**Round mechanical wall clock for offices and schools**

**Who needs it and why**
- Offices, schools and waiting rooms that want a traditional clock with no battery or mains lead.
- One person winds it on the same day each week. It does not strike.

**Goals**
- Runs at least 168 hours on one winding.
- Readable across a classroom: minute track at least 250 mm in diameter.
- Once regulated, stays within 2 minutes a week, and runs as well on the last day as on the first.
- The owner can correct the rate by 5 minutes a day either way, with the clock on the wall.
- The owner sets the time by pushing the minute hand.
- The glazed front opens by hand, to at least 110 degrees.
- A repairer can take the works out for cleaning without cutting or unglueing anything.

**Limits**
- No more than 410 mm wide, 410 mm high and 160 mm off the wall.
- No more than 8 kg, so that one person can hang it.
- Some users wind hard: 2 N·m on the key at the end of winding must do no harm.

**Fits with**
- A stock clock key for a 5 mm square.
- A flat wall with two 5 mm screws.

**Environment**
- Heated rooms, 15 to 25 °C, with ordinary dust.

**Volume and cost**
- 300 a year.
- A premium product: buyers pay for workmanship and long service, but hours still count.

**Maker**
- A small clockmaking workshop with its own joinery.
- Gears must be cut with stock hobs, and holes finished with stock reamers.
- No money for press tools.

# The design

**What the brief really asks**

The clock must store a week's energy in a case 160 mm deep, and release it evenly enough to hold 2 minutes a week. The largest load comes from the user: 2 N·m on the key when winding ends. The other loads are weights: about 6 kg on the wall, and an open glazed front of 0.9 kg hanging to one side.

**A week's energy in a shallow case**

I need about 0.64 N·m at the winding arbor for 16 turns, which is 0.64 × 16 × 2π = 64 J. A falling weight using the full 410 mm would have to pull 157 N. That is 16 kg, twice the permitted mass of the clock, so a spring drives it.

The mainspring is 32 × 0.45 × 2400 mm, in a brass barrel 58 mm across. Its torque rises by about 130 N·mm a turn. The barrel turns 7.2 times during those 16 turns, so the torque runs from about 0.95 to 1.9 N·m.

**Keeping the pull even**

Driving the train straight from the barrel saves several pieces, but the force halves during the week. I estimate a pendulum swing of 3.5° each way. With half the force it falls to about 3.5/√2 = 2.5°, too close to the 2.2° at which the pallets release the wheel.

I therefore use a fusee, a grooved cone whose line radius falls from 20 to 10 mm. On the barrel the line lies at 29.5 mm. Fully wound, the torque is 1.9 × 10/29.5 = 0.64 N·m; run down, it is 0.95 × 20/29.5 = 0.64 N·m. The line is 1 mm steel cable and carries at most 1.9 N·m/29.5 mm = 64 N. A ratchet in the great wheel lets the fusee turn back for winding.

**An end stop for a hard hand**

Without a stop, 2 N·m at the 10 mm radius would haul the line with 200 N. In the last turn the line lifts a steel arm into the path of a stop piece on the fusee. They meet 14.8 mm from the axis, so the arm takes at most 135 N along its length. Its thinnest place is 1.8 × 2 mm and lies up to about 1 mm off the line of force, which gives roughly 160 MPa in C45 steel.

That thin place is a 0.7 mm hollow behind the nose. It lets the stop piece pass while the arm is still half lifted on the first turn after winding.

**Train and pendulum inside 410 mm**

The great wheel and centre pinion are 108:9, so one fusee turn lasts 12 hours and 16 turns last 192. Pairs of 96:8 and 90:8 drive a 30-tooth escape wheel: 12 × 11.25 × 60 = 8,100 beats an hour, or 135 a minute. That needs a 196 mm pendulum. A slower 120 beats needs 248 mm. With the anchor in the same place, the clock would grow to about 421 mm high.

The teeth are involutes of module 0.5 in the train, and 0.6 and 0.4 behind the dial, all for stock hobs. A recoil anchor of hardened O1 steel works the escape wheel. The bob rests on an M3 nut, and one turn moves it 0.5 mm. This changes the rate by 0.5/196/2, about 110 seconds a day.

**Two clutches for the owner's fingers**

A 15 N wave washer drives the minute hand and slips at about 17 N·mm when the time is set. The hand's own weight makes only 1.8 N·mm. A 30 N wave washer holds the crutch, the lever between anchor and pendulum. It slips at about 75 N·mm, so a finger can even out the ticks after hanging without bending anything.

**The dial carries the works**

A shelf in the box could carry the movement, but then the winding arbor and the dial's hole would be located through separate wooden pieces. Instead, four brass feet riveted in the 1.2 mm steel dial hold the front plate, and taper pins draw it up. Four screws hold the dial in the surround. The surround's window is 156 × 160 mm: the barrel and its line reach 76 mm to the left of centre, so 78 mm lets them through.

The minute track is 279 mm across. The minute hand is 134 mm long and reaches its inner ring.

**A case that comes apart on the wall**

The box hangs by a steel keyhole plate on one screw, and a second screw about 258 mm lower keeps it plumb. Fully open, the front's weight lies 255 mm to the side of the upper screw. That makes 9 N × 255 mm = 2.3 N·m, which puts only about 9 N on the lower screw.

Two battens behind the surround enter the box, and four tapered beech pegs hold them. With the pendulum unhooked and the pegs out, surround, dial and works come away together. A side door reaches the suspension and crutch; a curved bottom door reaches the rating nut.

The front is a cast brass bezel on a hinge at three o'clock. Its bronze catch snaps behind a 4 mm lip at the back of the surround, where a finger frees it.

**Making 300 a year without press tools**

- The mahogany surround is routed and turned. The curved bottom and its door are laminated from 1 mm veneers on a former; a veneer bent to about 180 mm radius strains only 0.5/180 = 0.3%.
- The bezel is sand cast, then turned all over, so it needs machining stock and draft.
- Plates, dial and hands are laser cut. Pivot holes are reamed to stock sizes, and the running play comes off the pivots.
- The escape wheel is milled and the other wheels are hobbed; all but the great wheel are riveted to turned collets or pipes. Pinions are cut in one with their arbors.
- Cocks and bridge are milled from brass bar. Their steady-pin holes are reamed through piece and plate together, so each stays with its own plate.
- Mainspring, suspension spring, glass, cable, wave washers, clips, dowel and taper pins, screws and door hinges are bought.

**Order of assembly**

1. Close the mainspring in its barrel, and build the fusee with its line and great wheel.
2. Stand the train on the back plate, then lower the front plate with its stop work.
3. Wind on the line, set up the spring and clamp its click.
4. Add anchor, back cock, suspension and the wheels behind the dial.
5. Pin on the dial, screw it into the surround, and fit hands and bezel.
6. Peg the box on, hook in the pendulum, set the beat and run for eight days.

**Check against the brief**

- Size: met. It is 364 mm wide, 369 mm high because the bottom door stands below the surround, and 140 mm deep; the limits are 410, 410 and 160 mm.
- Mass: met by estimate, about 6 kg of the 8 allowed. Wood is 2 kg; dial, bezel and glass 1.5; movement with pendulum 2.4.
- Running time: the train gives 192 hours, and 168 are needed. Whether the drive keeps up the estimated 3.5° swing that long is to be tested.
- Minute track: met, 279 mm against at least 250.
- Two minutes a week: to be tested. The brass rod alone changes the rate by about 30 seconds a week for 5 °C. A real spring's torque does not rise quite evenly, so the fusee must be matched to it. Nothing drives the train while the key turns, so the time spent winding is also lost.
- Rate correction: to be tested. The nut has 10 turns upward, about 18 minutes a day, and more downward. If the suspension blade is less stiff than I reckon, up to 6 of those turns go on reaching the right rate. That leaves 10 − 6 = 4 turns, or 7.3 minutes a day. A rod ending 1 mm lower would stop the nut two turns sooner and leave only about 3.7 minutes.
- Setting by the minute hand: met by calculation; the slip torque is to be tested.
- Front opening: met, 128°. The catch's force is to be tested.
- Front forced too far: missed. Pushed on past 128° with an estimated 25 N, the small hinge yields, which could drop the glass on someone. Before release, a stay must be added between bezel and surround, to stop the front after 110° but before the hinge binds. Close to the hinge a stay is short, but strains the hinge it should spare; fixed 150 mm out, it must be about 250 mm long and needs a place to lie behind the closed glass. Its length, fixings and strength have still to be worked out, and the model doesn't have it.
- 2 N·m on the key: met by calculation. The 5 mm square sees 77 MPa, the stop piece's screws about 100 MPa, the arm's stud about 70 MPa and the arm about 160 MPa. The C45 arm yields at about 340 MPa and the brass stud at 125 or more; in shear, class 8.8 screws yield at about 370 MPa and the square higher still. The arm clears the stop piece by only a few tenths of a millimetre a turn later, and by under 0.1 mm at worst, so every clock is tried there. The heights that set this gap still need tolerances.
- Cleaning: met. Pegs, pins and screws release the works.
- Key, wall screws and stock tools: met. The winding square is 5 mm, and the keyhole slot and lower hole are 5.5 mm wide for 5 mm screws. Hobs are module 0.4, 0.5 and 0.6, and pivot holes have reamer sizes.
- Ordinary dust: to be tested. The doors lap their openings, but nothing is sealed.
- Long service: not shown. Wear of pivots and pallets, and fatigue of mainspring and cable, have to be tested.
- Cost: not costed, and the workshop's hours for 300 a year have still to be counted. The fusee and its stop work are the pieces I would question first.

design.py (build123d, millimetres) builds the pieces and their assembly, and ends with product, the parts list, where each made piece names the folder of its shop programs. Its other words: bodies: what moves as one, the first standing still; joins: how the copies of a body hold; joints: a tree, each at 0 in the pose drawn; after: joints that move first; holds_by: the pair that keeps a setting, or hand, or load; loops: pins that close a linkage; couples: gears, screws, belts and cables; followers: pushed along until they touch; springs: their two ends; cables: drawn only; order: each copy with the way it comes from, and how far; show: about six seconds of the product at work; stands: false if it is held, hung or bolted down; mounted: what a wall, door or bench holds; comes_out: pulls right out; along: threaded on before the wire is fixed; bends: pressed aside as the other moves; limbs: a latch, tab or flap that bends as part of its piece; yearly: how many are made in a year; spec: the ratings, loads, sizes and flows of such a product; tolerances: datums, sizes and fits that matter, by piece. Part 1 of 3:

FILE: design.py
"""Eight-day fusee dial clock: mahogany case, brass bezel, recoil anchor escapement.

Pieces are drawn as seen from the front: x to the right, y up, z out of the wall.
Round pieces are lists of steps: [start, (diameter, end), (diameter, end), ...].
"""
from math import acos, asin, atan2, cos, degrees, dist, hypot, pi, radians, sin, sqrt, tan

from build123d import *


RUN, TIGHT, EDGE = 0.05, 0.02, 0.2  # play of a pivot, interference of a driven seat, broken edge
DOWEL_TIGHT, BIG_TIGHT = 0.01, 0.03  # interference of m6 dowels in undersize reamed holes, and of seats from 8 across
PILOT = 0.7  # pilot hole per diameter of a wood screw
UP = (Align.CENTER, Align.CENTER, Align.MIN)


def polar(r, angle, about=(0, 0)):
    return about[0] + r * cos(radians(angle)), about[1] + r * sin(radians(angle))


def bearing(start, end):
    return degrees(atan2(end[1] - start[1], end[0] - start[0]))


def pair(x, y=0):
    return [(-x, y), (x, y)]


# Surround, bezel and dial
BOX_DEPTH, SURROUND_T, SURROUND_R = 100, 24, 182
FACE = BOX_DEPTH + SURROUND_T
BAND_R, QUIRK, SHOULDER_R, SHOULDER_Z, CROWN_R = 163.5, 1.5, 8, 13.5, 30  # flat band, groove and moulding
WINDOW, WINDOW_CORNER = (156, 160), 8  # opening for the movement
BEZEL_R, BEZEL_BORE, BEZEL_LIP, BEZEL_H, GLASS_SEAT = 155, 151, 147.5, 16, 13.5
GLASS_R, GLASS_T, SIGHT_R, SIGHT_T, SIGHT_GAP = 150, 2, 142, 0.6, 0.4
DIAL_R, DIAL_T, DIAL_SEAT, CENTRE_HOLE, KEY_HOLE = 148.5, 1.2, 150.2, 14, 11
TRACK_R, TRACK_W, RING_W, TICK_W, MARK_W, ENGRAVED = 139.5, 5, 0.6, 1.4, 4.4, 0.3
DIAL_SCREWS = [polar(145.5, a) for a in (30, 150, 210, 330)]  # under the sight ring
HINGE_X, HINGE_L, KNUCKLES, KNUCKLE_R, HINGE_PIN, BEZEL_OPEN = 158, 51, 6, 2.4, 2.3, 128
HINGE_HEAD, NOTCH_HALF = (3.6, 0.8), HINGE_L / 2 + 0.3
LEAF_T, CASE_LEAF_W, BEZEL_LEAF_W, PIN_HOLE = 2.3, 10, 7, 2.4
LEAF_SCREWS = [(-5.5, y) for y in (-21, 0, 21)]
# Spring catch at nine o'clock, set by bending; a finger frees its tail behind the surround
CATCH_W, CATCH_T, CATCH_LAP, CATCH_BEND = 10, 0.6, 7, 1.6
CATCH_LEGS, CATCH_ANGLES, CATCH_FREE = (29.1, 0.9, 1.8), (45, -90), 2.8
CATCH_SLOT, CATCH_SLOT_X = (15, 3.7), -151.35  # its outer wall stops the finger before the strip takes a set
CATCH_ROOM, CATCH_ROOM_X, CATCH_LIP = (18, 8.4), -150.7, 4

# Hands
HAND_T, MINUTE_TURN, HOUR_TURN = 0.8, 131.6, 31
# boss radius, (place, half width) along the stem, spade centre and radius, neck, length
MINUTE_HAND = (7.3, [(7, 1.5), (45, 1.35), (84, 0.9)], 88.5, 5.5, (113, 1.1), 134)
HOUR_HAND = (10.3, [(10, 0.9), (30, 1.7), (67, 0.7)], 73.5, 7.6, (89, 1.5), 102)

# Back box
BOARD, BACK_T, BOX_HALF, BOX_TOP = 12, 9, 104, 112
INNER_HALF, SIDE_W = BOX_HALF - BOARD, BOX_DEPTH - BACK_T
BOTTOM_R = 177
BOTTOM_ANGLE = degrees(asin(BOX_HALF / (BOTTOM_R - BOARD)))
BATTEN, BATTEN_PLAY, BATTEN_LEAD, BATTEN_SCREW_Y = (13, 190, 20), 0.75, 2, 50
BATTEN_X = INNER_HALF - BATTEN_PLAY - BATTEN[0] / 2
BATTEN_SCREWS = pair(BATTEN_X, BATTEN_SCREW_Y) + pair(BATTEN_X, -BATTEN_SCREW_Y)
PEG_Y, PEG_Z, PEG_D, PEG_TAPER = 75, 90, 6, 1 / 30
BATTEN_HOLE = PEG_D - BOARD * PEG_TAPER
BACK_SCREWS = pair(BOX_HALF - BOARD / 2, 70) + pair(BOX_HALF - BOARD / 2, -90)
BOTTOM_SCREWS = [polar(BOTTOM_R - BOARD / 2, a - 90) for a in (-28, 28)]
HANGER_W, HANGER_T, HANGER_FOOT, HANGER_EYE = 32, 2, 96, 134  # keyhole for a 5 mm wall screw
STEADY_AT, STEADY_HOLE = (0, -120), 5.5  # a second 5 mm wall screw keeps the clock plumb with the bezel open
HANGER_RECESS = (HANGER_W + 0.6, 2 * (BOX_TOP - HANGER_FOOT) + 0.6)
HANGER_SCREWS = pair(9, BOX_TOP - BOARD / 2)
DOOR_T, DOOR_GAP, DOOR_LAP, SIDE_DOOR, SIDE_DOOR_Z = 10, 0.4, 5, (52, 160), 24
DOOR_FACE = DOOR_GAP + DOOR_T
SIDE_HATCH = [size - 2 * DOOR_LAP for size in SIDE_DOOR]
BUTTON_W, BUTTON_TAIL, BUTTON_NOSE, BUTTON_H, BUTTON_OFF, WASHER_GAP = 10, 6, 13, 14, 8.5, 0.85
SIDE_HINGES, BOTTOM_HINGES = (-50, 50), (-24, 24)
BUTT_L, BUTT_W, BUTT_T, BUTT_K, BUTT_PIN, BUTT_HOLES = 25, 16, 0.8, 3, 1.4, [(5, -8), (5, 8)]
# The bottom and its door are laminated from 1 mm veneers on a former
DOOR_ANGLE, HATCH_ANGLE, DOOR_Z, DOOR_W, BEAD, BEAD_DEPTH = 18.5, 16, 6, 82, 3, 1
HATCH_Z, BEAD_R = DOOR_Z + DOOR_W - DOOR_LAP, BOTTOM_R + DOOR_FACE - BEAD

# Frame of the movement, with z = 0 at the inner face of the back plate
PLATE, PLATE_Y, PLATE_T, GAP, SHAKE = (113, 140), 6, 4, 47, 0.15
FRONT, FOOT_L = GAP + PLATE_T, 20
DIAL_Z = FRONT + FOOT_L
PILLARS, FEET = pair(47, 66) + pair(47, -54), pair(31, 66) + pair(31, -55)
PILLAR_HOLE, FOOT_HOLE, FOOT_RIVET, RIVET, OIL_SINK = 7, 5, 6.6, 0.3, 1.4
DOWEL_HOLE, STEADY_SEAT, CLICK_PIN_HOLE = 2 - DOWEL_TIGHT, 2.02, 3 - DOWEL_TIGHT
# Clock taper pins as (small end, large end, length), pushed in until they wedge; a foot's hole runs under the plate, so that its pin draws the plate up.
# The holes are drilled straight, and not broached to the taper
TAPER_PIN, HAND_PIN, CROSS_HOLE, HAND_HOLE, DRAW = (1.2, 1.8, 16), (0.8, 1.15, 11), 1.5, 1, 0.15
FOOT_PIN_Z = GAP - (CROSS_HOLE - DRAW) / 2
PILLAR = [-PLATE_T - 0.6, (9, -PLATE_T), (PILLAR_HOLE - RUN, 0), (11, GAP), (PILLAR_HOLE - RUN, FRONT - 0.2)]
DIAL_FOOT = [GAP - 3.5, (FOOT_HOLE - 2 * RUN, FRONT), (9, DIAL_Z - 1.5), (14, DIAL_Z), (FOOT_HOLE - TIGHT, DIAL_Z + DIAL_T)]

# Train as (module, teeth, profile shift): 135 beats a minute, 192 hours on 16 turns
BACKLASH, PRESSURE_ANGLE = 0.04, 20
GREAT_TEETH, CENTRE_LEAVES = (0.5, 108, -0.6), (0.5, 9, 0.6)
CENTRE_TEETH, THIRD_TEETH, LEAVES = (0.5, 96, -0.6), (0.5, 90, -0.6), (0.5, 8, 0.6)
MOTION_TEETH, MINUTE_LEAVES, HOUR_TEETH = (0.6, 39, 0), (0.4, 9, 0.6), (0.4, 108, -0.6)
ESCAPE_TEETH, ESCAPE_R, ESCAPE_DEPTH, ESCAPE_TIP, ESCAPE_SLOPE, LIFT = 30, 20, 3.2, 0.25, 2.5, 4.2
IMPULSE_L, RECOIL_L, RECOIL_TURN = 2.2, 6, 22  # behind its impulse face each pallet falls away, so that the wheel recoils little


def centres(a, b):
    return a[0] * (a[1] + b[1]) / 2


def tip_d(gear):
    """Pinion leaves are topped short, so that they keep a land."""
    module, teeth, shift = gear
    return round(module * (teeth + 2 * shift + (2 if teeth > 12 else 1.5)), 2)


CENTRE, BARREL_AT, ESCAPE_AT = (0, 0), (-46, 8), (0, 36)
FUSEE_AT = (0, -centres(GREAT_TEETH, CENTRE_LEAVES))
MINUTE_AT = (0, centres(MOTION_TEETH, MOTION_TEETH))
THIRD_REACH, ESCAPE_REACH = centres(CENTRE_TEETH, LEAVES), centres(THIRD_TEETH, LEAVES)
THIRD_AT = polar(THIRD_REACH, degrees(asin((THIRD_REACH**2 + ESCAPE_AT[1]**2 - ESCAPE_REACH**2) / (2 * THIRD_REACH * ESCAPE_AT[1]))))
ANCHOR_RISE, ANCHOR_ARCH = ESCAPE_R * sqrt(2), ESCAPE_R + 3.5  # the pallets span a quarter of the wheel
ANCHOR_AT = (0, ESCAPE_AT[1] + ANCHOR_RISE)
WHEEL_T, WHEEL_BORE, ARBOR_D, PIVOT_HOLE, FINE_HOLE, CENTRE_PIVOT, FLANGE = 2, 6, 3, 2, 1.3, 4, 1.5
CENTRE_Z, THIRD_Z, ESCAPE_Z, ANCHOR_Z, ANCHOR_T, CRUTCH_Z = 0.7, 18, 32, 31, 4, -8.3
PIVOT, FINE_PIVOT, SEAT, STEM = PIVOT_HOLE - RUN, FINE_HOLE - 2 * RUN, ARBOR_D + TIGHT, ARBOR_D - 0.1
COLLET = [-FLANGE, (9, 0), (WHEEL_BORE - TIGHT, WHEEL_T), (7, WHEEL_T + RIVET)]
FINE_END = [(STEM, GAP - SHAKE), (FINE_PIVOT, FRONT)]
THIRD_ARBOR = [-PLATE_T, (PIVOT, SHAKE), (tip_d(LEAVES), 5.5), (SEAT, THIRD_Z + 2.5), (STEM, GAP - SHAKE), (PIVOT, FRONT)]
ESCAPE_ARBOR = [-PLATE_T, (FINE_PIVOT, SHAKE), (STEM, THIRD_Z - 2), (tip_d(LEAVES), THIRD_Z + 4), (SEAT, ESCAPE_Z + 2.5), *FINE_END]

# Wave washers as (bore, outside, thickness, working height), E-clips as (groove, outside, thickness)
HAND_WAVE = (10, 12.6, 0.2, 0.8)  # 15 N: the minute hand slips at 17 N mm, and its weight makes 1.8
CRUTCH_WAVE, CRUTCH_CLIP = (10.2, 16, 0.2, 0.8), (8, 16, 1)  # 30 N: the crutch slips at 75 N mm to set the beat
FUSEE_WAVE, FUSEE_SHIM, FUSEE_CLIP = (8.2, 14, 0.15, 0.6), (8, 14, 0.5), (6, 12, 0.7)  # 25 N hold the great wheel flat on the ratchet

# Motion work
COLLAR_Z, CANNON_Z, HOUR_Z, HOUR_HAND_Z, MINUTE_HAND_Z = FRONT + 0.5, FRONT + 3.5, 62.2, 74, 77
HAND_SQUARE, COLLAR_SQUARE, HAND_COLLET_R, HAND_COLLET_H = 4.2, 3.2, 4.4, 2.1
HAND_PIN_Z = MINUTE_HAND_Z + HAND_T + HAND_COLLET_H + HAND_HOLE / 2
CENTRE_ARBOR = [-PLATE_T, (PIVOT, SHAKE), (SEAT, CENTRE_Z + WHEEL_T + FLANGE), (tip_d(CENTRE_LEAVES), 11), (3.6, 22), (6, GAP - SHAKE),
                (CENTRE_PIVOT - RUN, CANNON_Z - 1), (ARBOR_D - RUN, HAND_PIN_Z + 1.8)]
FRICTION_COLLAR = [COLLAR_Z, (13, CANNON_Z - HAND_WAVE[3])]  # it slips on the arbor's square, and lifts off
CANNON_PIPE = [CANNON_Z - 0.5, (HAND_WAVE[0] - 0.2, CANNON_Z), (WHEEL_BORE - TIGHT, CANNON_Z + WHEEL_T), (7, CANNON_Z + WHEEL_T + RIVET), (5.5, MINUTE_HAND_Z + 0.7)]
FOOT_T, COCK_T, BRIDGE_Z, COCK_Z = 3, 2.5, 57.5, 64.5
MINUTE_PINION = [GAP, (PIVOT, FRONT + SHAKE), (SEAT, CANNON_Z + WHEEL_T + RIVET), (tip_d(MINUTE_LEAVES), COCK_Z - SHAKE), (PIVOT, COCK_Z + COCK_T)]
PIPE_D, PIPE_BORE, HOUR_BORE, HOUR_NECK, HOUR_SEAT, SOCKET_Z = 8, 6, 11, 10, 9.5, 65.5
SOCKET_WALL, SOCKET_SLIT, SPREAD = 0.5, (1.5, 7.5), 0.06  # a band on the pipe spreads four fingers: the hour hand pulls off at 15 N and turns at 70 N mm
BRIDGE_PIPE = [BRIDGE_Z, (PIPE_D - RUN, BRIDGE_Z + COCK_T), (10, HOUR_Z - 1 - SHAKE), (PIPE_D - RUN, DIAL_Z + 1)]
HOUR_PIPE = [HOUR_Z - 1, (14, HOUR_Z), (HOUR_BORE - TIGHT, HOUR_Z + WHEEL_T), (12, HOUR_Z + WHEEL_T + RIVET), (HOUR_NECK, SOCKET_Z),
             (HOUR_SEAT + SPREAD, SOCKET_Z + 1.2), (HOUR_SEAT - RUN, HOUR_HAND_Z + 1.5)]
HOUR_SOCKET = [SOCKET_Z, (HOUR_SEAT + 2 * SOCKET_WALL, SOCKET_Z + SOCKET_SLIT[1]), (12.5, HOUR_HAND_Z), (HOUR_BORE - TIGHT, HOUR_HAND_Z + HAND_T),
               (12, HOUR_HAND_Z + HAND_T + RIVET)]
BRIDGE_W, BRIDGE_HALF, BRIDGE_ARCH, BRIDGE_SCREWS, BRIDGE_PINS = 14, 25, 13.5, pair(20.5), pair(20.5, -4.5)
COCK_W, COCK_NOSE, COCK_LEG, COCK_END, COCK_SCREW, COCK_PINS, COCK_TURN = 8, 4, 14, 34, 25, (19, 31), 135

# The winding square takes a stock 5 mm clock key
TURNS, LEAD, GROOVE_W, GROOVE_Z, LINE_D, FUSEE_BIG, FUSEE_SMALL = 16, 1.9, 1.1, 11.6, 1, 20, 10
FUSEE_BASE, FUSEE_TOP, FUSEE_BORE, FUSEE_PIVOTS, FUSEE_SCREWS = 10.1, 43.4, 8, (5, 7), [(0, -7), (0, 7)]
KNOT_AT, KNOT_D, KNOT_DEPTH, KNOT_ANGLE, LINE_HOLE = 9, 6, 8, 5, 1.3  # the winding ratchet shuts the knot in its pocket
KEY_SQUARE, KEY_SQUARE_Z, FUSEE_COLLAR, FUSEE_SEAT = 5, 58, (10, 2), 8  # the fusee is driven on a short seat, up to the arbor's collar
GREAT_Z, GREAT_T, RECESS_R, RATCHET_T = 5, 5, 22.5, 2.5
RECESS_Z = GREAT_Z + GREAT_T - RATCHET_T
SHIM_Z, SHOULDER_AT = GREAT_Z - FUSEE_WAVE[3] - FUSEE_SHIM[2], FUSEE_TOP - FUSEE_COLLAR[1]
FUSEE_ARBOR = [-PLATE_T, (FUSEE_PIVOTS[0] - RUN, SHAKE), (FUSEE_BORE - RUN, SHIM_Z - FUSEE_CLIP[2]), (FUSEE_CLIP[0], SHIM_Z + 0.1),
               (FUSEE_BORE - RUN, SHOULDER_AT - FUSEE_SEAT), (FUSEE_BORE + BIG_TIGHT, SHOULDER_AT), (FUSEE_COLLAR[0], FUSEE_TOP),
               (FUSEE_BORE - RUN, GAP - SHAKE), (FUSEE_PIVOTS[1] - RUN, DIAL_Z + 0.5)]
RATCHET_TEETH, RATCHET_R, RATCHET_ROOT, ROOT_R = 20, 13, 10, 0.8
CLICK_AT, CLICK_BOSS, CLICK_BACK = (13, 12), 3.2, (16.2, 4)
SPRING_CENTRE, SPRING_T, SPRING_W, SPRING_PRELOAD = (-1.4, 0), 0.8, 1, 0.3
SPRING_R = dist(SPRING_CENTRE, CLICK_BACK) - SPRING_PRELOAD
SPRING_SCREWS = [polar(SPRING_R, a, SPRING_CENTRE) for a in (-89, -107)]
BARREL_D, BARREL_BORE, BARREL_Z, BARREL_L, CAP_D, CAP_T, CAP_BORE, RIM = 58, 54, 5, 40, 55, 2, 10, 3
SPRING_ROOM = (BARREL_Z + CAP_T, BARREL_Z + BARREL_L - RIM - CAP_T)
HOOK_Z, HOOK_D, LACE_Z, LACE_ANGLES = sum(SPRING_ROOM) / 2, 3, BARREL_Z + BARREL_L - RIM / 2, (-12, 0, 12)
BARREL_PIVOT, BARREL_CORE, SET_UP_SQUARE = 8, 16, 6
MAINSPRING_W, MAINSPRING_T, HALF_COILS, HOOK_GAP = 32, 0.45, 43, 0.6  # 0.95 to 1.9 N m, which is 0.64 N m at the fusee
RATCHET_PIN_Z = FRONT + RATCHET_T + TAPER_PIN[1] / 2
BARREL_CAP = [0, (CAP_D + 0.09, CAP_T), (16, CAP_T + 2)]
BARREL_ARBOR = [-PLATE_T, (BARREL_PIVOT - RUN, SHAKE), (CAP_BORE - RUN, SPRING_ROOM[0] + SHAKE), (BARREL_CORE, SPRING_ROOM[1] - SHAKE),
                (CAP_BORE - RUN, GAP - SHAKE), (BARREL_PIVOT - RUN, FRONT + 12)]  # a 6 mm key sets the spring up
SPRING_HOOK = [-2.4, (HOOK_D + TIGHT, 0), (4.6, 0.8)]
STOP_T, STOP_R, STOP_HOOK_R, STOP_ANGLE = 2, 11, 16.5, 79
STUD_AT, STUD_HOLE, ARM_Z, ARM_TURN, ARM_L, ARM_W, ARM_REST, ARM_LIFT = (-9.5, 9.4), 4, 43.75, 262, 37, 2.5, 6, 9
RELIEF_START, RELIEF_AT, RELIEF_DEPTH = 21, 30, 0.7  # behind its nose the arm is hollowed, so that the stop piece passes it as the clock runs
STOP_STUD = [41, (7, GAP), (STUD_HOLE + TIGHT, FRONT)]
STUD_SLOT = (STOP_T + 0.2, 5.4)
LEAF_AT, STOP_LEAF_W, STOP_LEAF_T, STOP_LEAF_TAIL, STOP_LEAF_BEND = (13, -7.6), 5, 0.3, 3, 2
STOP_LEAF_LEGS, STOP_LEAF_ANGLES = (7, 21.3), (9.8,)

# Back cock and pendulum of 135 beats a minute with its blade's stiffness, measured from the anchor's axis
BACK_COCK_Y, BACK_COCK_HALF, BACK_ARCH, BACK_ARCH_Z, BACK_COCK_Z, CHOP_HALF, CHOP_GAP, CHOP_Z = (-6, 9), 24, 9.5, -12, -15, 4.6, 3.2, -25
BACK_COCK_SCREWS, STEADY_PINS, NOTCH, CHOP_FLARE = pair(18, 4.5), pair(18, -2.5), (2, 1.5), 0.8
CRUTCH_BORE, CRUTCH_SHOULDER, CRUTCH_PIN_HOLE = 10, -4.5, 3
# The crutch pin is riveted in up to its shoulder, and its nose works in the rod's slot
CRUTCH_PIN = [CRUTCH_Z - 18, (2, CRUTCH_Z - 10), (4.5, CRUTCH_Z), (CRUTCH_PIN_HOLE - TIGHT, CRUTCH_Z + WHEEL_T), (4.5, CRUTCH_Z + WHEEL_T + 2 * RIVET)]
CRUTCH_COLLET = [CRUTCH_Z - 3, (CRUTCH_BORE - RUN, CRUTCH_Z - CRUTCH_CLIP[2]), (CRUTCH_CLIP[0], CRUTCH_Z + 0.1),
                 (CRUTCH_BORE - RUN, CRUTCH_Z + WHEEL_T + CRUTCH_WAVE[3]), (CRUTCH_WAVE[1], CRUTCH_SHOULDER)]
ANCHOR_ARBOR = [BACK_COCK_Z, (FINE_PIVOT, BACK_ARCH_Z + SHAKE), (STEM, CRUTCH_Z), (SEAT, CRUTCH_SHOULDER), (4, ANCHOR_Z), (SEAT, ANCHOR_Z + ANCHOR_T + 0.5), *FINE_END]
SWING_Z, CRUTCH_L, HANG_Y, HANG_PIN, BLADE = -21, 45, -15.5, 2, (0.1, 5)
SWING, FULL_SWING, BANKING = 3.5, 6, 6.5  # the pallets let off at 2.2, and bank on the wheel just past 6.5
ROD_W, ROD_T, ROD_END, ROD_FORK, BOB_Y, BOB_R, BOB_RIM, BOB_T, BOB_BACK = 7, 2, -221.5, 5, -201.5, 25, 7.5, 12, -4
BOB_SLOT, BOB_NECK = (ROD_W + 0.5, ROD_T + 0.3), (5, 5.7)
# The rod's head is forked and curled to a double hook, which hangs on the suspension's lower pin
HEAD_W, HEAD_L, HEAD_SLOT, HEAD_FLARE, CURL_R, CURL_LEG = 10, 12, (3.4, 8), 0.6, 1.6, 1.5
CURL_Y, ROD_Z = HANG_Y + HANG_PIN / 2 - CURL_R, -CURL_R - ROD_T / 2


def line_r(turn):
    """Radius of the line on the fusee: the spring's torque rises evenly, and the radius falls to match."""
    return FUSEE_BIG / sqrt(1 + ((FUSEE_BIG / FUSEE_SMALL)**2 - 1) * min(max(turn / TURNS, 0), 1))


# The line crosses from the top of the fusee to the underside of the barrel
GREAT_TURN = bearing(FUSEE_AT, CENTRE)
FUSEE_TURN = GREAT_TURN + 2 * 360 / RATCHET_TEETH
LINE_ON_BARREL = (BARREL_D + LINE_D) / 2
LINE_ANGLE = bearing(FUSEE_AT, BARREL_AT) - degrees(acos((line_r(TURNS / 2) + LINE_ON_BARREL) / dist(FUSEE_AT, BARREL_AT)))
WOUND, WRAPS = TURNS / 2 + (LINE_ANGLE - FUSEE_TURN) / 360, 3.5  # turns of line on the fusee and on the barrel, in mid-week
SET_UP_TURN = LINE_ANGLE - 3 * 360 / RATCHET_TEETH
SET_UP_CLICK_AT = polar(hypot(*CLICK_AT), bearing(CENTRE, CLICK_AT) + SET_UP_TURN, BARREL_AT)

FRONT_SCREWS = BRIDGE_SCREWS + [polar(COCK_SCREW, COCK_TURN, MINUTE_AT), SET_UP_CLICK_AT]
FRONT_PINS = BRIDGE_PINS + [polar(r, COCK_TURN, MINUTE_AT) for r in COCK_PINS]

def outline(steps):
    """Radius and height along a stepped round piece: both ends are chamfered, and a slight step is a lead-in."""
    points, z = [], steps[0]
    for d, end in steps[1:]:
        lead = 0.5 if points and abs(d / 2 - points[-1][0]) < EDGE else 0
        points += [(d / 2, z + lead), (d / 2, end)]
        z = end
    (r0, z0), (r1, z1) = points[0], points[-1]
    first, last = min(EDGE, (points[1][1] - z0) / 3), min(EDGE, (z1 - points[-2][1]) / 3)
    return [(r0 - first, z0), (r0, z0 + first), *points[1:-1], (r1, z1 - last), (r1 - last, z1)]


def turned(steps, bore=0):
    points = outline(steps)
    with BuildPart() as piece:
        with BuildSketch(Plane.XZ):
            Polygon((bore / 2, points[0][1]), *points, (bore / 2, points[-1][1]), align=None)
        revolve(axis=Axis.Z)
    return piece.part


def gear_face(gear):
    """Involute teeth, the first on the x axis."""
    module, teeth, shift = gear
    alpha = radians(PRESSURE_ANGLE)
    base, root, tip = module * teeth / 2 * cos(alpha), module * (teeth / 2 + shift - 1.25), tip_d(gear) / 2

    def half(r):
        a = acos(min(base / r, 1))
        return degrees((pi / 2 + 2 * shift * tan(alpha) - BACKLASH / module) / teeth + tan(alpha) - alpha - tan(a) + a)

    with BuildSketch() as tooth:
        with BuildLine():
            flanks = [ThreePointArc(*[polar(r, hand * half(r)) for r in (root, (root + tip) / 2, tip)]) for hand in (-1, 1)]
            Line(flanks[0] @ 1, flanks[1] @ 1)
            Polyline(flanks[0] @ 0, (root - module, 0), flanks[1] @ 0)
        make_face()
    with BuildSketch() as face:
        Circle(root)
        with PolarLocations(0, teeth):
            add(tooth.face())
    return face.sketch


def saw_face(teeth, tooth, root):
    """A ring of pointed teeth from the (radius, angle) corners of one, with round roots."""
    with BuildSketch() as face:
        Polygon(*[polar(r, a + k * 360 / teeth) for k in range(teeth) for r, a in tooth], align=None)
        fillet([v for v in face.vertices() if hypot(v.X, v.Y) < root + 0.1], ROOT_R)
    return face.sketch


def crossings(rim):
    with BuildSketch() as face:
        Circle(rim)
        Circle(6, mode=Mode.SUBTRACT)
        for turn in (0, 90):
            Rectangle(2 * rim + 2, 2.6, rotation=turn, mode=Mode.SUBTRACT)
        fillet(face.vertices(), 1)
    return face.sketch


def sector(inner, outer, start, end, about=(0, 0)):
    with BuildSketch() as face:
        with BuildLine():
            arcs = [CenterArc(about, r, start, end - start) for r in (inner, outer)]
            for t in (0, 1):
                Line(arcs[0] @ t, arcs[1] @ t)
        make_face()
    return face.sketch


def bent(thickness, radius, legs, angles):
    """Section of a bent strip that starts along x with its underside on y = 0."""
    with BuildSketch() as face:
        with BuildLine():
            ends = []
            for side in (0, 1):
                edge = Line((0, side * thickness), (legs[0], side * thickness))
                for leg, angle in zip(legs[1:], angles):
                    edge = JernArc(edge @ 1, edge % 1, radius + thickness * (side == (angle < 0)), angle)
                    if leg:
                        edge = Line(edge @ 1, edge @ 1 + (edge % 1) * leg)
                ends.append(edge @ 1)
            Line((0, 0), (0, thickness))
            Line(*ends)
        make_face()
    return face.sketch


def flats(across, start):
    """What the mill takes off to leave a square."""
    with BuildPart() as waste:
        with BuildSketch(Plane.XY.offset(start)):
            Circle(across)
            Rectangle(across, across, mode=Mode.SUBTRACT)
        extrude(amount=20)
    return waste.part


def radial(r, angle, z):
    """A place whose z points away from the axis."""
    return Rot(0, 0, angle) * Pos(r, 0, z) * Rot(0, 90, 0)


def level(points, z, flip=False):
    return [Pos(x, y, z) * Rot(180 * flip, 0, 0) for x, y in points]


def shifted(points, by):
    return [(x + by[0], y + by[1]) for x, y in points]


def on_bottom(angle, z=DOOR_Z + DOOR_W / 2):
    """A place on the curved bottom: z outward, x along the curve to the left."""
    return Location(Plane((*polar(BOTTOM_R, angle - 90), z), x_dir=(*polar(1, angle - 180), 0), z_dir=(*polar(1, angle - 90), 0)))


# Places of the door fittings: x runs from the hinges across the door, z outward
SIDE_DOOR_AT = Location(Plane((BOX_HALF, 0, SIDE_DOOR_Z), x_dir=(0, 0, 1), z_dir=(1, 0, 0)))
SIDE_BUTTS = [SIDE_DOOR_AT * Pos(-BUTT_K / 2, y) for y in SIDE_HINGES]
BOTTOM_BUTTS = [on_bottom(DOOR_ANGLE) * Pos(-BUTT_K / 2, y) for y in BOTTOM_HINGES]
SIDE_BUTTON_AT = SIDE_DOOR_AT * Pos(SIDE_DOOR[0] + BUTTON_OFF, 0) * Rot(0, 0, 180)
BOTTOM_BUTTON_AT = on_bottom(-DOOR_ANGLE - degrees(BUTTON_OFF / BOTTOM_R)) * Rot(0, 0, 180)


def folded(angle):
    return Pos(0, 0, BUTT_K / 2) * Rot(0, -angle, 0) * Pos(0, 0, -BUTT_K / 2)


ON_DOOR, ON_SIDE, ON_CURVE = folded(90), folded(0), folded(1.3)  # the fixed leaf follows the curved bottom


def butt_screws(butts, leaf, z=0):
    return [butt * leaf * Pos(x if leaf is ON_DOOR else -x, y, z) for butt in butts for x, y in BUTT_HOLES]


def moulding():
    """The two arcs of the rim, from the groove outward."""
    with BuildLine():
        corner = CenterArc((SURROUND_R - SHOULDER_R, SHOULDER_Z), SHOULDER_R, 64, -64)
        crown = RadiusArc((BAND_R + QUIRK, SURROUND_T), corner @ 0, CROWN_R)
    return [crown, corner]


def make_surround():
    floor = SURROUND_T - DIAL_T
    with BuildPart() as surround:
        with BuildSketch(Plane.XZ):
            with BuildLine():
                add(moulding())
                Polyline((SURROUND_R, SHOULDER_Z), (SURROUND_R, 0), (0, 0), (0, floor), (DIAL_SEAT, floor), (DIAL_SEAT, SURROUND_T), (BAND_R, SURROUND_T),
                         (BAND_R, SURROUND_T - QUIRK), (BAND_R + QUIRK, SURROUND_T - QUIRK), (BAND_R + QUIRK, SURROUND_T))
            make_face()
        revolve(axis=Axis.Z)
        with BuildSketch():
            RectangleRounded(*WINDOW, WINDOW_CORNER)
            with Locations((CATCH_SLOT_X, 0)):
                SlotOverall(*CATCH_SLOT, rotation=90)
        extrude(amount=SURROUND_T, mode=Mode.SUBTRACT)
        with BuildSketch(Plane.XY.offset(CATCH_LIP)), Locations((CATCH_ROOM_X, 0)):
            SlotOverall(*CATCH_ROOM, rotation=90)
        extrude(amount=SURROUND_T, mode=Mode.SUBTRACT)
        with Locations(level(DIAL_SCREWS, floor)):
            Hole(2 * PILOT / 2, 12)
        with Locations(level(shifted(LEAF_SCREWS, (HINGE_X, 0)), SURROUND_T)):
            Hole(2.5 * PILOT / 2, 19)
        with Locations(level(BATTEN_SCREWS, 0, True)):
            Hole(3 * PILOT / 2, 16)
    return surround.part


def make_batten():
    """Its back edges are bevelled to lead it into the box."""
    with BuildPart() as batten:
        Box(*BATTEN, align=UP)
        chamfer(batten.edges().filter_by(Axis.Y).group_by(Axis.Z)[0], BATTEN_LEAD)
        with Locations(level([(0, -BATTEN_SCREW_Y), (0, BATTEN_SCREW_Y)], 0, True)):
            CounterSinkHole(1.6, 3, counter_sink_angle=90)
        with Locations([Pos(0, y, PEG_Z - BOX_DEPTH + BATTEN[2]) * Rot(0, 90, 0) for y in (-PEG_Y, PEG_Y)]):
            Hole(BATTEN_HOLE / 2)
    return batten.part


def side_foot(x):
    return -sqrt((BOTTOM_R - BOARD)**2 - x**2)


def side(hand):
    """Rebated for the top, and bevelled to stand on the curved bottom."""
    middle = BOX_HALF - BOARD / 2
    with BuildPart() as board:
        with BuildSketch(Plane.XY.offset(BACK_T)):
            corners = [(INNER_HALF, side_foot(INNER_HALF)), (BOX_HALF, side_foot(BOX_HALF)), (BOX_HALF, BOX_TOP), (middle, BOX_TOP),
                       (middle, BOX_TOP - BOARD), (INNER_HALF, BOX_TOP - BOARD)]
            Polygon(*[(hand * x, y) for x, y in corners[::hand]], align=None)
        extrude(amount=SIDE_W)
        with Locations([Pos(0, y, PEG_Z) * Rot(0, 90, 0) for y in (-PEG_Y, PEG_Y)]):
            Hole(PEG_D / 2, 2 * BOX_HALF)
        with Locations(level(BACK_SCREWS, BACK_T, True)):
            Hole(2.5 * PILOT / 2, 17)
    return board.part


def make_left_side():
    return side(-1)


def make_right_side():
    with BuildPart() as board:
        add(side(1))
        with BuildSketch(SIDE_DOOR_AT), Locations((SIDE_DOOR[0] / 2, 0)):
            RectangleRounded(*SIDE_HATCH, 6)
        extrude(amount=-BOARD, mode=Mode.SUBTRACT)
        with Locations(butt_screws(SIDE_BUTTS, ON_SIDE)):
            Hole(2 * PILOT / 2, 8)
        with Locations(SIDE_BUTTON_AT):
            Hole(3 * PILOT / 2, BOARD + 1)
    return board.part


def make_top():
    with BuildPart() as top:
        with Locations((0, BOX_TOP - BOARD / 2, BACK_T)):
            Box(2 * BOX_HALF - BOARD, BOARD, SIDE_W, align=UP)
        with Locations(level(HANGER_SCREWS, BACK_T, True)):
            Hole(3 * PILOT / 2, 22)
    return top.part


def make_curved_bottom():
    with BuildPart() as bottom:
        with BuildSketch(Plane.XY.offset(BACK_T)):
            add(sector(BOTTOM_R - BOARD, BOTTOM_R, -90 - BOTTOM_ANGLE, -90 + BOTTOM_ANGLE))
        extrude(amount=SIDE_W)
        with BuildSketch():
            add(sector(BOTTOM_R - 2 * BOARD, BOTTOM_R + BOARD, -90 - HATCH_ANGLE, -90 + HATCH_ANGLE))
        extrude(amount=HATCH_Z, mode=Mode.SUBTRACT)
        with Locations(butt_screws(BOTTOM_BUTTS, ON_CURVE, 0.1)):
            Hole(2 * PILOT / 2, 8)
        with Locations(BOTTOM_BUTTON_AT):
            Hole(3 * PILOT / 2, BOARD + 1)
        with Locations(level(BOTTOM_SCREWS, BACK_T, True)):
            Hole(2.5 * PILOT / 2, 17)
    return bottom.part


def make_backboard():
    with BuildPart() as board:
        with BuildSketch():
            with BuildLine():
                arc = CenterArc(CENTRE, BOTTOM_R, -90 - BOTTOM_ANGLE, 2 * BOTTOM_ANGLE)
                foot = side_foot(BOX_HALF)
                Polyline(arc @ 1, (BOX_HALF, foot), (BOX_HALF, BOX_TOP), (-BOX_HALF, BOX_TOP), (-BOX_HALF, foot), arc @ 0)
            make_face()
        extrude(amount=BACK_T)
        with BuildSketch(), Locations((0, BOX_TOP)):
            RectangleRounded(*HANGER_RECESS, 5)
        extrude(amount=HANGER_T, mode=Mode.SUBTRACT)
        with Locations(level(BACK_SCREWS + BOTTOM_SCREWS, 0, True)):
            CounterSinkHole(1.35, 2.5, counter_sink_angle=90)
        with Locations(HANGER_SCREWS):
            Hole(1.6)
        with Locations(STEADY_AT):
            Hole(STEADY_HOLE / 2)
    return board.part


def make_hanger():
    with BuildPart() as hanger:
        with BuildSketch() as plate:
            with Locations((0, HANGER_FOOT)):
                Rectangle(HANGER_W, HANGER_EYE - HANGER_FOOT, align=(Align.CENTER, Align.MIN))
            fillet(plate.vertices().group_by(Axis.Y)[0], 5)
            with Locations((0, HANGER_EYE)):
                Circle(HANGER_W / 2)
                SlotOverall(14, 5.5, rotation=90, mode=Mode.SUBTRACT)
            with Locations((0, HANGER_EYE - 7)):
                Circle(5.5, mode=Mode.SUBTRACT)
        extrude(amount=HANGER_T)
        with Locations(level(HANGER_SCREWS, 0, True)):
            CounterSinkHole(1.7, 3, counter_sink_angle=90)
    return hanger.part


def make_side_door():
    with BuildPart() as door:
        with Locations((SIDE_DOOR[0] / 2, 0, DOOR_GAP)):
            Box(*SIDE_DOOR, DOOR_T, align=UP)
        with Locations([SIDE_DOOR_AT.inverse() * place for place in butt_screws(SIDE_BUTTS, ON_DOOR)]):
            Hole(2 * PILOT / 2, 12)
    return door.part


def make_bottom_door():
    with BuildPart() as door:
        with BuildSketch(Plane.XY.offset(DOOR_Z)):
            add(sector(BOTTOM_R + DOOR_GAP, BOTTOM_R + DOOR_FACE, -90 - DOOR_ANGLE, -90 + DOOR_ANGLE))
        extrude(amount=DOOR_W)
        fillet(door.edges().group_by(Axis.Z)[-1].sort_by(SortBy.LENGTH)[-1], BEAD / 2)
        with BuildSketch(Plane.XY.offset(DOOR_Z + DOOR_W)):
            Circle(BEAD_R)
            Circle(BEAD_R - QUIRK, mode=Mode.SUBTRACT)
        extrude(amount=-BEAD_DEPTH, mode=Mode.SUBTRACT)
        with Locations(butt_screws(BOTTOM_BUTTS, ON_DOOR)):
            Hole(2 * PILOT / 2, 12)
    return door.part


def make_turn_button():
    with BuildPart() as button:
        with BuildSketch(Plane.XZ):
            Polygon((-BUTTON_TAIL, WASHER_GAP), (BUTTON_TAIL, WASHER_GAP), (BUTTON_TAIL, DOOR_FACE), (BUTTON_NOSE, DOOR_FACE), (BUTTON_NOSE, BUTTON_H),
                    (-BUTTON_TAIL, BUTTON_H), align=None)
        extrude(amount=BUTTON_W / 2, both=True)
        with Locations((0, 0, BUTTON_H)):
            CounterSinkHole(1.6, 3, counter_sink_angle=90)
    return button.part


def peg_outline():
    """Tapered, it wedges in the side at z = 0 and in the batten, with 6 mm left to drive."""
    return [*[((PEG_D + 0.08 + z * PEG_TAPER) / 2, z) for z in (-25, 6)], (4, 6), (5, 7), (5, 13)]


def make_peg():
    points = peg_outline()
    with BuildPart() as peg:
        with BuildSketch(Plane.XZ):
            Polygon((0, points[0][1]), *points, (0, points[-1][1]), align=None)
        revolve(axis=Axis.Z)
    return peg.part


def bezel_front():
    """From the lip over the bead and down to the foot."""
    with BuildLine():
        lip = JernArc((BEZEL_LIP, BEZEL_H - 1.5), (0, 1), 1.5, -90)
        bead = JernArc(lip @ 1, lip % 1, 4.5, -90)
        wall = Line(bead @ 1, ((bead @ 1).X, 6.5))
        step = Line(wall @ 1, (BEZEL_R - 1, 6.5))
        foot = JernArc(step @ 1, (1, 0), 1, -90)
    return [lip, bead, wall, step, foot]


def bezel_ring():
    front = bezel_front()
    with BuildPart() as bezel:
        with BuildSketch(Plane.XZ):
            with BuildLine():
                add(front)
                Polyline(front[0] @ 0, (BEZEL_LIP, GLASS_SEAT), (BEZEL_BORE, GLASS_SEAT), (BEZEL_BORE, 0), (BEZEL_R, 0), front[-1] @ 1)
            make_face()
        revolve(axis=Axis.Z)
    return bezel.part


def make_bezel():
    with BuildPart() as bezel:
        add(bezel_ring())
        with Locations((BEZEL_BORE, 0)):
            Box(20, 2 * NOTCH_HALF, 2 * KNUCKLE_R, align=UP, mode=Mode.SUBTRACT)
    return bezel.part


def sight_section():
    """Inner face of the sight ring: a narrow foot, a cone, and a flange under the glass."""
    low, high = SIGHT_GAP + SIGHT_T, GLASS_SEAT - GLASS_T
    with BuildLine() as line:
        FilletPolyline((SIGHT_R - 0.2, low), (SIGHT_R + 1.2, low), (SIGHT_R + 3.5, high), (GLASS_R, high), radius=1.5)
    return line.wire()


def make_sight_ring():
    with BuildPart() as ring:
        with BuildSketch(Plane.XZ):
            with BuildLine():
                add(sight_section())
                offset(amount=SIGHT_T, side=Side.RIGHT)
            make_face()
        revolve(axis=Axis.Z)
    return ring.part


def make_glass():
    with BuildPart() as glass:
        Cylinder(GLASS_R, GLASS_T, align=UP)
    return glass.part


def knuckle_gaps():
    """Middle and width of the gaps that take the other leaf's knuckles."""
    pitch = HINGE_L / KNUCKLES
    return [((k + 0.5) * pitch - HINGE_L / 2, pitch + 0.2) for k in range(0, KNUCKLES, 2)]


def leaf_section(width):
    with BuildSketch() as face:
        Rectangle(width, LEAF_T, align=(Align.MAX, Align.MIN))
        with Locations((0, KNUCKLE_R)):
            Circle(KNUCKLE_R)
    return face.sketch


def hinge_leaf(width):
    with BuildPart() as leaf:
        with BuildSketch(Plane.XZ):
            add(leaf_section(width))
            with Locations((0, KNUCKLE_R)):
                Circle(PIN_HOLE / 2, mode=Mode.SUBTRACT)
        extrude(amount=HINGE_L / 2, both=True)
        for y, gap in knuckle_gaps():
            with Locations((0, y, 0)):
                Box(2 * KNUCKLE_R + 0.6, gap, 2 * KNUCKLE_R, align=UP, mode=Mode.SUBTRACT)
    return leaf.part


def make_bezel_leaf():
    return hinge_leaf(BEZEL_LEAF_W)


def make_case_leaf():
    with BuildPart() as leaf:
        add(hinge_leaf(CASE_LEAF_W))
        with Locations(level(LEAF_SCREWS, LEAF_T)):
            CounterSinkHole(1.35, 2.5, counter_sink_angle=90)
    return leaf.part


def make_hinge_pin():
    with BuildPart() as pin:
        Cylinder(HINGE_HEAD[0] / 2, HINGE_HEAD[1], align=UP)
        with Locations((0, 0, -HINGE_L)):
            Cylinder(HINGE_PIN / 2, HINGE_L, align=UP)
    return pin.part


def strip(section, width):
    with BuildPart() as piece:
        with BuildSketch(Plane.XZ):
            add(section)
        extrude(amount=width / 2, both=True)
    return piece.part


def make_bezel_catch():
    return strip(bent(CATCH_T, CATCH_BEND, CATCH_LEGS, CATCH_ANGLES), CATCH_W)


def minute_mark(minute):
    """Corners of a mark on the x axis: a tick, or a triangle that points outward at the quarters."""
    inner, outer = TRACK_R - TRACK_W - RING_W / 2, TRACK_R - RING_W / 2
    at_inner, at_outer = (TICK_W, TICK_W) if minute % 5 else (RING_W, MARK_W) if minute % 15 else (MARK_W, RING_W)
    return [(inner, -at_inner / 2), (outer, -at_outer / 2), (outer, at_outer / 2), (inner, at_inner / 2)]


def dial_blank():
    with BuildPart() as dial:
        with BuildSketch():
            Circle(DIAL_R)
            Circle(CENTRE_HOLE / 2, mode=Mode.SUBTRACT)
            with Locations(FUSEE_AT):
                Circle(KEY_HOLE / 2, mode=Mode.SUBTRACT)
            with Locations((CATCH_SLOT_X, 0)):
                Rectangle(10, CATCH_SLOT[0], mode=Mode.SUBTRACT)
        extrude(amount=DIAL_T)
    return dial.part


def make_dial():
    with BuildPart() as dial:
        add(dial_blank())
        with BuildSketch(Plane.XY.offset(DIAL_T)):
            for r in (TRACK_R, TRACK_R - TRACK_W):
                Circle(r)
                Circle(r - RING_W, mode=Mode.SUBTRACT)
            for minute in (0, 1, 5):
                with Locations([Rot(0, 0, 6 * m) for m in range(60) if minute_mark(m) == minute_mark(minute)]):
                    Polygon(*minute_mark(minute), align=None)
        extrude(amount=-ENGRAVED, mode=Mode.SUBTRACT)
        with Locations(level(DIAL_SCREWS, DIAL_T)):
            CounterSinkHole(1.2, 2, counter_sink_angle=90)
        with Locations(level(FEET, DIAL_T)):
            CounterSinkHole(FOOT_HOLE / 2, FOOT_RIVET / 2, counter_sink_angle=90)
    return dial.part


def foot_blank(steps):
    with BuildPart() as foot:
        add(turned(steps))
        with Locations(radial(0, 90, FOOT_PIN_Z)):
            Hole((CROSS_HOLE + DRAW) / 2)
    return foot.part


def make_dial_foot():
    """Riveted flush in the dial's countersink, and painted over with it."""
    seat, end = DIAL_FOOT[-1]
    head = (FOOT_RIVET - seat) / 2
    with BuildPart() as foot:
        add(foot_blank(DIAL_FOOT))
        with Locations((0, 0, end - head)):
            Cone(seat / 2, FOOT_RIVET / 2, head, align=UP)
    return foot.part


def spade_hand(boss, stem, spade_at, spade_r, neck, length):
    with BuildSketch() as hand:
        with BuildLine():
            root, cheek = ThreePointArc(*stem), polar(spade_r, 90 - degrees(asin(spade_r / (neck[0] - spade_at))), (spade_at, 0))
            Polyline(root @ 0, (0, 0), (length, 0), (length, 0.4))
            RadiusArc((length, 0.4), neck, 150)
            RadiusArc(neck, cheek, 4 * (neck[0] - spade_at))
            Line(cheek, root @ 1)
        make_face()
        mirror(about=Plane.XZ)
        Circle(boss)
        with Locations((spade_at, 0)):
            Circle(spade_r)
    return hand.sketch


def make_minute_hand():
    with BuildPart() as hand:
        with BuildSketch():
            add(spade_hand(*MINUTE_HAND))
            Rectangle(HAND_SQUARE + 0.1, HAND_SQUARE + 0.1, mode=Mode.SUBTRACT)
        extrude(amount=HAND_T)
    return hand.part


def make_hour_hand():
    with BuildPart() as hand:
        extrude(spade_hand(*HOUR_HAND), HAND_T, dir=(0, 0, 1))
        Hole(HOUR_BORE / 2)
    return hand.part


def make_hour_socket(steps=HOUR_SOCKET):
    with BuildPart() as socket:
        add(turned(steps, HOUR_SEAT))
        with Locations((0, 0, SOCKET_Z)), PolarLocations(HOUR_SEAT / 2, 4):
            Box(4, *SOCKET_SLIT, align=UP, mode=Mode.SUBTRACT)
    return socket.part


def collet_dome():
    with BuildLine():
        return RadiusArc((2.2, HAND_COLLET_H), (HAND_COLLET_R, 0.6), 4)

def make_hand_collet():
    dome = collet_dome()
    with BuildPart() as collet:
        with BuildSketch(Plane.XZ):
            with BuildLine():
                add(dome)
                Polyline(dome @ 1, (HAND_COLLET_R, 0), (0, 0), (0, HAND_COLLET_H), dome @ 0)
            make_face()
        revolve(axis=Axis.Z)
        Hole(ARBOR_D / 2 + RUN)
    return collet.part


def pivot_holes(centre_pivot, fusee_pivot):
    return [(CENTRE, centre_pivot), (THIRD_AT, PIVOT_HOLE), (ESCAPE_AT, FINE_HOLE), (FUSEE_AT, fusee_pivot), (BARREL_AT, BARREL_PIVOT)]

def plate(centre_pivot, fusee_pivot, oil_side):
    """Pillar holes, and pivot holes with oil sinks on the outer face."""
    with BuildPart() as blank:
        with BuildSketch(), Locations((0, PLATE_Y)):
            RectangleRounded(*PLATE, 1)
        extrude(amount=PLATE_T)
        with Locations(PILLARS):
            Hole(PILLAR_HOLE / 2)
        for at, d in pivot_holes(centre_pivot, fusee_pivot):
            with Locations(level([at], oil_side, not oil_side)):
                CounterSinkHole(d / 2, (d + OIL_SINK) / 2, counter_sink_angle=90)
    return blank.part


def make_back_plate():
    with BuildPart() as back:
        add(plate(PIVOT_HOLE, FUSEE_PIVOTS[0], 0))
        with BuildSketch(), Locations(ANCHOR_AT):
            SlotCenterPoint((0, 10), (0, 0), 5)
        extrude(amount=PLATE_T, mode=Mode.SUBTRACT)
        with Locations(shifted(BACK_COCK_SCREWS, ANCHOR_AT)):
            Hole(1.5)  # M3
        with Locations(shifted(STEADY_PINS, ANCHOR_AT)):
            Hole(STEADY_SEAT / 2)
    return back.part


def make_front_plate():
    with BuildPart() as front:
        add(plate(CENTRE_PIVOT, FUSEE_PIVOTS[1], PLATE_T))
        with Locations(level([ANCHOR_AT], PLATE_T)):
            CounterSinkHole(FINE_HOLE / 2, (FINE_HOLE + OIL_SINK) / 2, counter_sink_angle=90)
        for places, d in ((FEET, FOOT_HOLE), ([MINUTE_AT], PIVOT_HOLE), ([STUD_AT], STUD_HOLE), (FRONT_PINS, STEADY_SEAT)):
            with Locations(places):
                Hole(d / 2)
        with Locations(FRONT_SCREWS):
            Hole(1.5)  # M3
        with Locations(LEAF_AT):
            Hole(1)  # M2
    return front.part


def make_pillar(steps=PILLAR):
    with BuildPart() as pillar:
        add(turned(steps))
        with Locations((0, 0, steps[-1][1])):
            Hole(2, 9)  # M4
            Hole(1.65, 12)
    return pillar.part


def make_barrel():
    with BuildPart() as barrel:
        add(turned([BARREL_Z, (BARREL_D, BARREL_Z + BARREL_L)], CAP_D))
        with BuildSketch(Plane.XY.offset(SPRING_ROOM[0])):
            Circle(CAP_D / 2)
            Circle(BARREL_BORE / 2, mode=Mode.SUBTRACT)
        extrude(amount=SPRING_ROOM[1] - SPRING_ROOM[0])
        with Locations(radial(BARREL_D / 2, 180, HOOK_Z)):
            Hole(HOOK_D / 2, 4)
        with Locations([radial(BARREL_D / 2, a, LACE_Z) for a in LACE_ANGLES]):
            Hole(LINE_HOLE / 2, 4)
    return barrel.part


def make_barrel_cap():
    return turned(BARREL_CAP, CAP_BORE)


def make_barrel_arbor():
    with BuildPart() as arbor:
        add(turned(BARREL_ARBOR))
        add(flats(SET_UP_SQUARE, FRONT), mode=Mode.SUBTRACT)
        with Locations(radial(BARREL_CORE / 2, 0, HOOK_Z)):
            Hole(HOOK_D / 2, 4)
        with Locations(radial(0, 90, RATCHET_PIN_Z)):
            Hole(CROSS_HOLE / 2)
    return arbor.part


def make_spring_hook():
    return turned(SPRING_HOOK)


def make_mainspring():
    first, last = BARREL_CORE / 2 + MAINSPRING_T / 2 + RUN, BARREL_BORE / 2 - MAINSPRING_T / 2 - RUN
    between = [first + 1.8 + (last - first - 3.4) * k / (HALF_COILS - 4) for k in range(HALF_COILS - 3)]
    radii = [first, first + 0.9, *between, last - 0.8, last]
    with BuildPart() as spring:
        with BuildSketch():
            with BuildLine():
                for face in (-MAINSPRING_T / 2, MAINSPRING_T / 2):
                    CenterArc(CENTRE, first + face, -45, 45)
                    for k, (a, b) in enumerate(zip(radii, radii[1:])):
                        CenterArc(((-1)**k * (a - b) / 2, 0), (a + b) / 2 + face, 180 * (k % 2), 180)
                    CenterArc(CENTRE, last + face, 180, 15)
                for r, angle in ((first, -45), (last, 195)):
                    Line(polar(r - MAINSPRING_T / 2, angle), polar(r + MAINSPRING_T / 2, angle))
            make_face()
        extrude(amount=MAINSPRING_W / 2, both=True)
        for along, d in ((0, HOOK_D + 0.1), (3, 5)):  # keyhole eyes
            with Locations(radial(first - 0.1, degrees(along / first), 0), radial(last, 180 - degrees(along / last), 0)):
                Cylinder(d / 2, 1.3, mode=Mode.SUBTRACT)
    return spring.part


def fusee_crest():
    crest = [(line_r(turn) + 0.3, GROOVE_Z + GROOVE_W / 2 + turn * LEAD) for turn in (0, 2, 4, 10, TURNS)]
    with BuildLine():
        return ThreePointArc(*crest[:3]), ThreePointArc(*crest[2:])


def groove_turn(turn):
    sections = []
    for k in range(9):
        root = line_r(turn) + (line_r(turn + 1) - line_r(turn)) * k / 8 - LINE_D / 2
        sections.append(Rot(0, 0, 45 * k) * Pos(root + 2, 0, GROOVE_Z + (turn + k / 8) * LEAD) * Wire.make_rect(4, GROOVE_W, Plane.XZ))
    return Solid.make_loft(sections)


def make_fusee():
    steep, shallow = fusee_crest()
    with BuildPart() as fusee:
        with BuildSketch(Plane.XZ):
            with BuildLine():
                add([steep, shallow])
                Polyline(shallow @ 1, ((shallow @ 1).X, FUSEE_TOP), (FUSEE_BORE / 2, FUSEE_TOP), (FUSEE_BORE / 2, FUSEE_BASE), ((steep @ 0).X, FUSEE_BASE), steep @ 0)
            make_face()
        revolve(axis=Axis.Z)
        with Locations(level(FUSEE_SCREWS, FUSEE_BASE, True), level(FUSEE_SCREWS, FUSEE_TOP)):
            Hole(1, 5)  # M2
            Hole(0.8, 6.5)
        with Locations((0, 0, FUSEE_TOP)):
            Hole(FUSEE_COLLAR[0] / 2 + 2 * RUN, FUSEE_COLLAR[1])
        with Locations(level([polar(KNOT_AT, KNOT_ANGLE)], FUSEE_BASE, True)):
            Hole(KNOT_D / 2, KNOT_DEPTH)
        with Locations(radial(FUSEE_BIG + 1, KNOT_ANGLE, GROOVE_Z)):
            Hole(LINE_HOLE / 2, FUSEE_BIG - KNOT_AT)
        add([groove_turn(turn) for turn in range(-2, TURNS + 2)], mode=Mode.SUBTRACT, clean=False)  # it runs out at both ends
    return fusee.part


def make_fusee_arbor():
    with BuildPart() as arbor:
        add(turned(FUSEE_ARBOR))
        add(flats(KEY_SQUARE, KEY_SQUARE_Z), mode=Mode.SUBTRACT)
    return arbor.part


def make_great_wheel():
    with BuildPart() as wheel:
        extrude(gear_face(GREAT_TEETH), GREAT_T, dir=(0, 0, 1))
        with Locations((0, 0, GREAT_T)):
            CounterBoreHole(FUSEE_BORE / 2, RECESS_R, RATCHET_T)
        with Locations(CLICK_AT):
            Hole(CLICK_PIN_HOLE / 2)
        with Locations(SPRING_SCREWS):
            Hole(0.8)  # M1.6
    return wheel.part


def ratchet_face():
    return saw_face(RATCHET_TEETH, [(RATCHET_R, -1.5), (RATCHET_R, 0), (RATCHET_ROOT, 0)], RATCHET_ROOT)


def make_winding_ratchet():
    with BuildPart() as ratchet:
        extrude(ratchet_face(), FUSEE_BASE - RECESS_Z)
        Hole(FUSEE_BORE / 2 + RUN)
        with Locations(level(FUSEE_SCREWS, 0, True)):
            CounterSinkHole(1.1, 2.3, counter_sink_angle=90)
    return ratchet.part


def make_set_up_ratchet():
    with BuildPart() as ratchet:
        with BuildSketch():
            add(ratchet_face())
            Rectangle(SET_UP_SQUARE + RUN, SET_UP_SQUARE + RUN, mode=Mode.SUBTRACT)
        extrude(amount=RATCHET_T)
    return ratchet.part


def make_click():
    """Drawn about its ratchet's axis; the pivot lies outside the tooth's thrust, which draws it in."""
    with BuildPart() as click:
        with BuildSketch() as face:
            with BuildLine():
                boss = CenterArc(CLICK_AT, CLICK_BOSS, 0, 203)
                Polyline(boss @ 1, (RATCHET_R, 3.7), (RATCHET_ROOT + 1.5, 0), (RATCHET_R + 1.6, 0), CLICK_BACK, boss @ 0)
            make_face()
            fillet(face.vertices().sort_by_distance((RATCHET_R, 3.7))[0], 3)
        extrude(amount=RATCHET_T, dir=(0, 0, 1))
        with Locations(CLICK_AT):
            Hole(1.5 + RUN)
    return click.part


def make_click_spring():
    with BuildPart() as spring:
        with BuildSketch():
            add(sector(SPRING_R, SPRING_R + SPRING_W, -80, 16, SPRING_CENTRE))
            add(sector(SPRING_R - 2.5, SPRING_R + 2.5, -116, -80, SPRING_CENTRE))
        extrude(amount=SPRING_T, dir=(0, 0, 1))
        with Locations(SPRING_SCREWS):
            Hole(0.9)
    return spring.part


def make_stop_piece():
    with BuildPart() as piece:
        with BuildSketch():
            Circle(STOP_R)
            with BuildLine():
                back = RadiusArc(polar(STOP_HOOK_R, STOP_ANGLE + 8), polar(STOP_R, STOP_ANGLE + 70), -STOP_HOOK_R)
                Polyline(back @ 1, CENTRE, polar(STOP_HOOK_R, STOP_ANGLE), back @ 0)
            make_face()
        extrude(amount=STOP_T, dir=(0, 0, 1))
        Hole(FUSEE_BORE / 2 + 0.15)
        with Locations(level(FUSEE_SCREWS, STOP_T)):
            CounterSinkHole(1.1, 2.3, counter_sink_angle=90)
    return piece.part
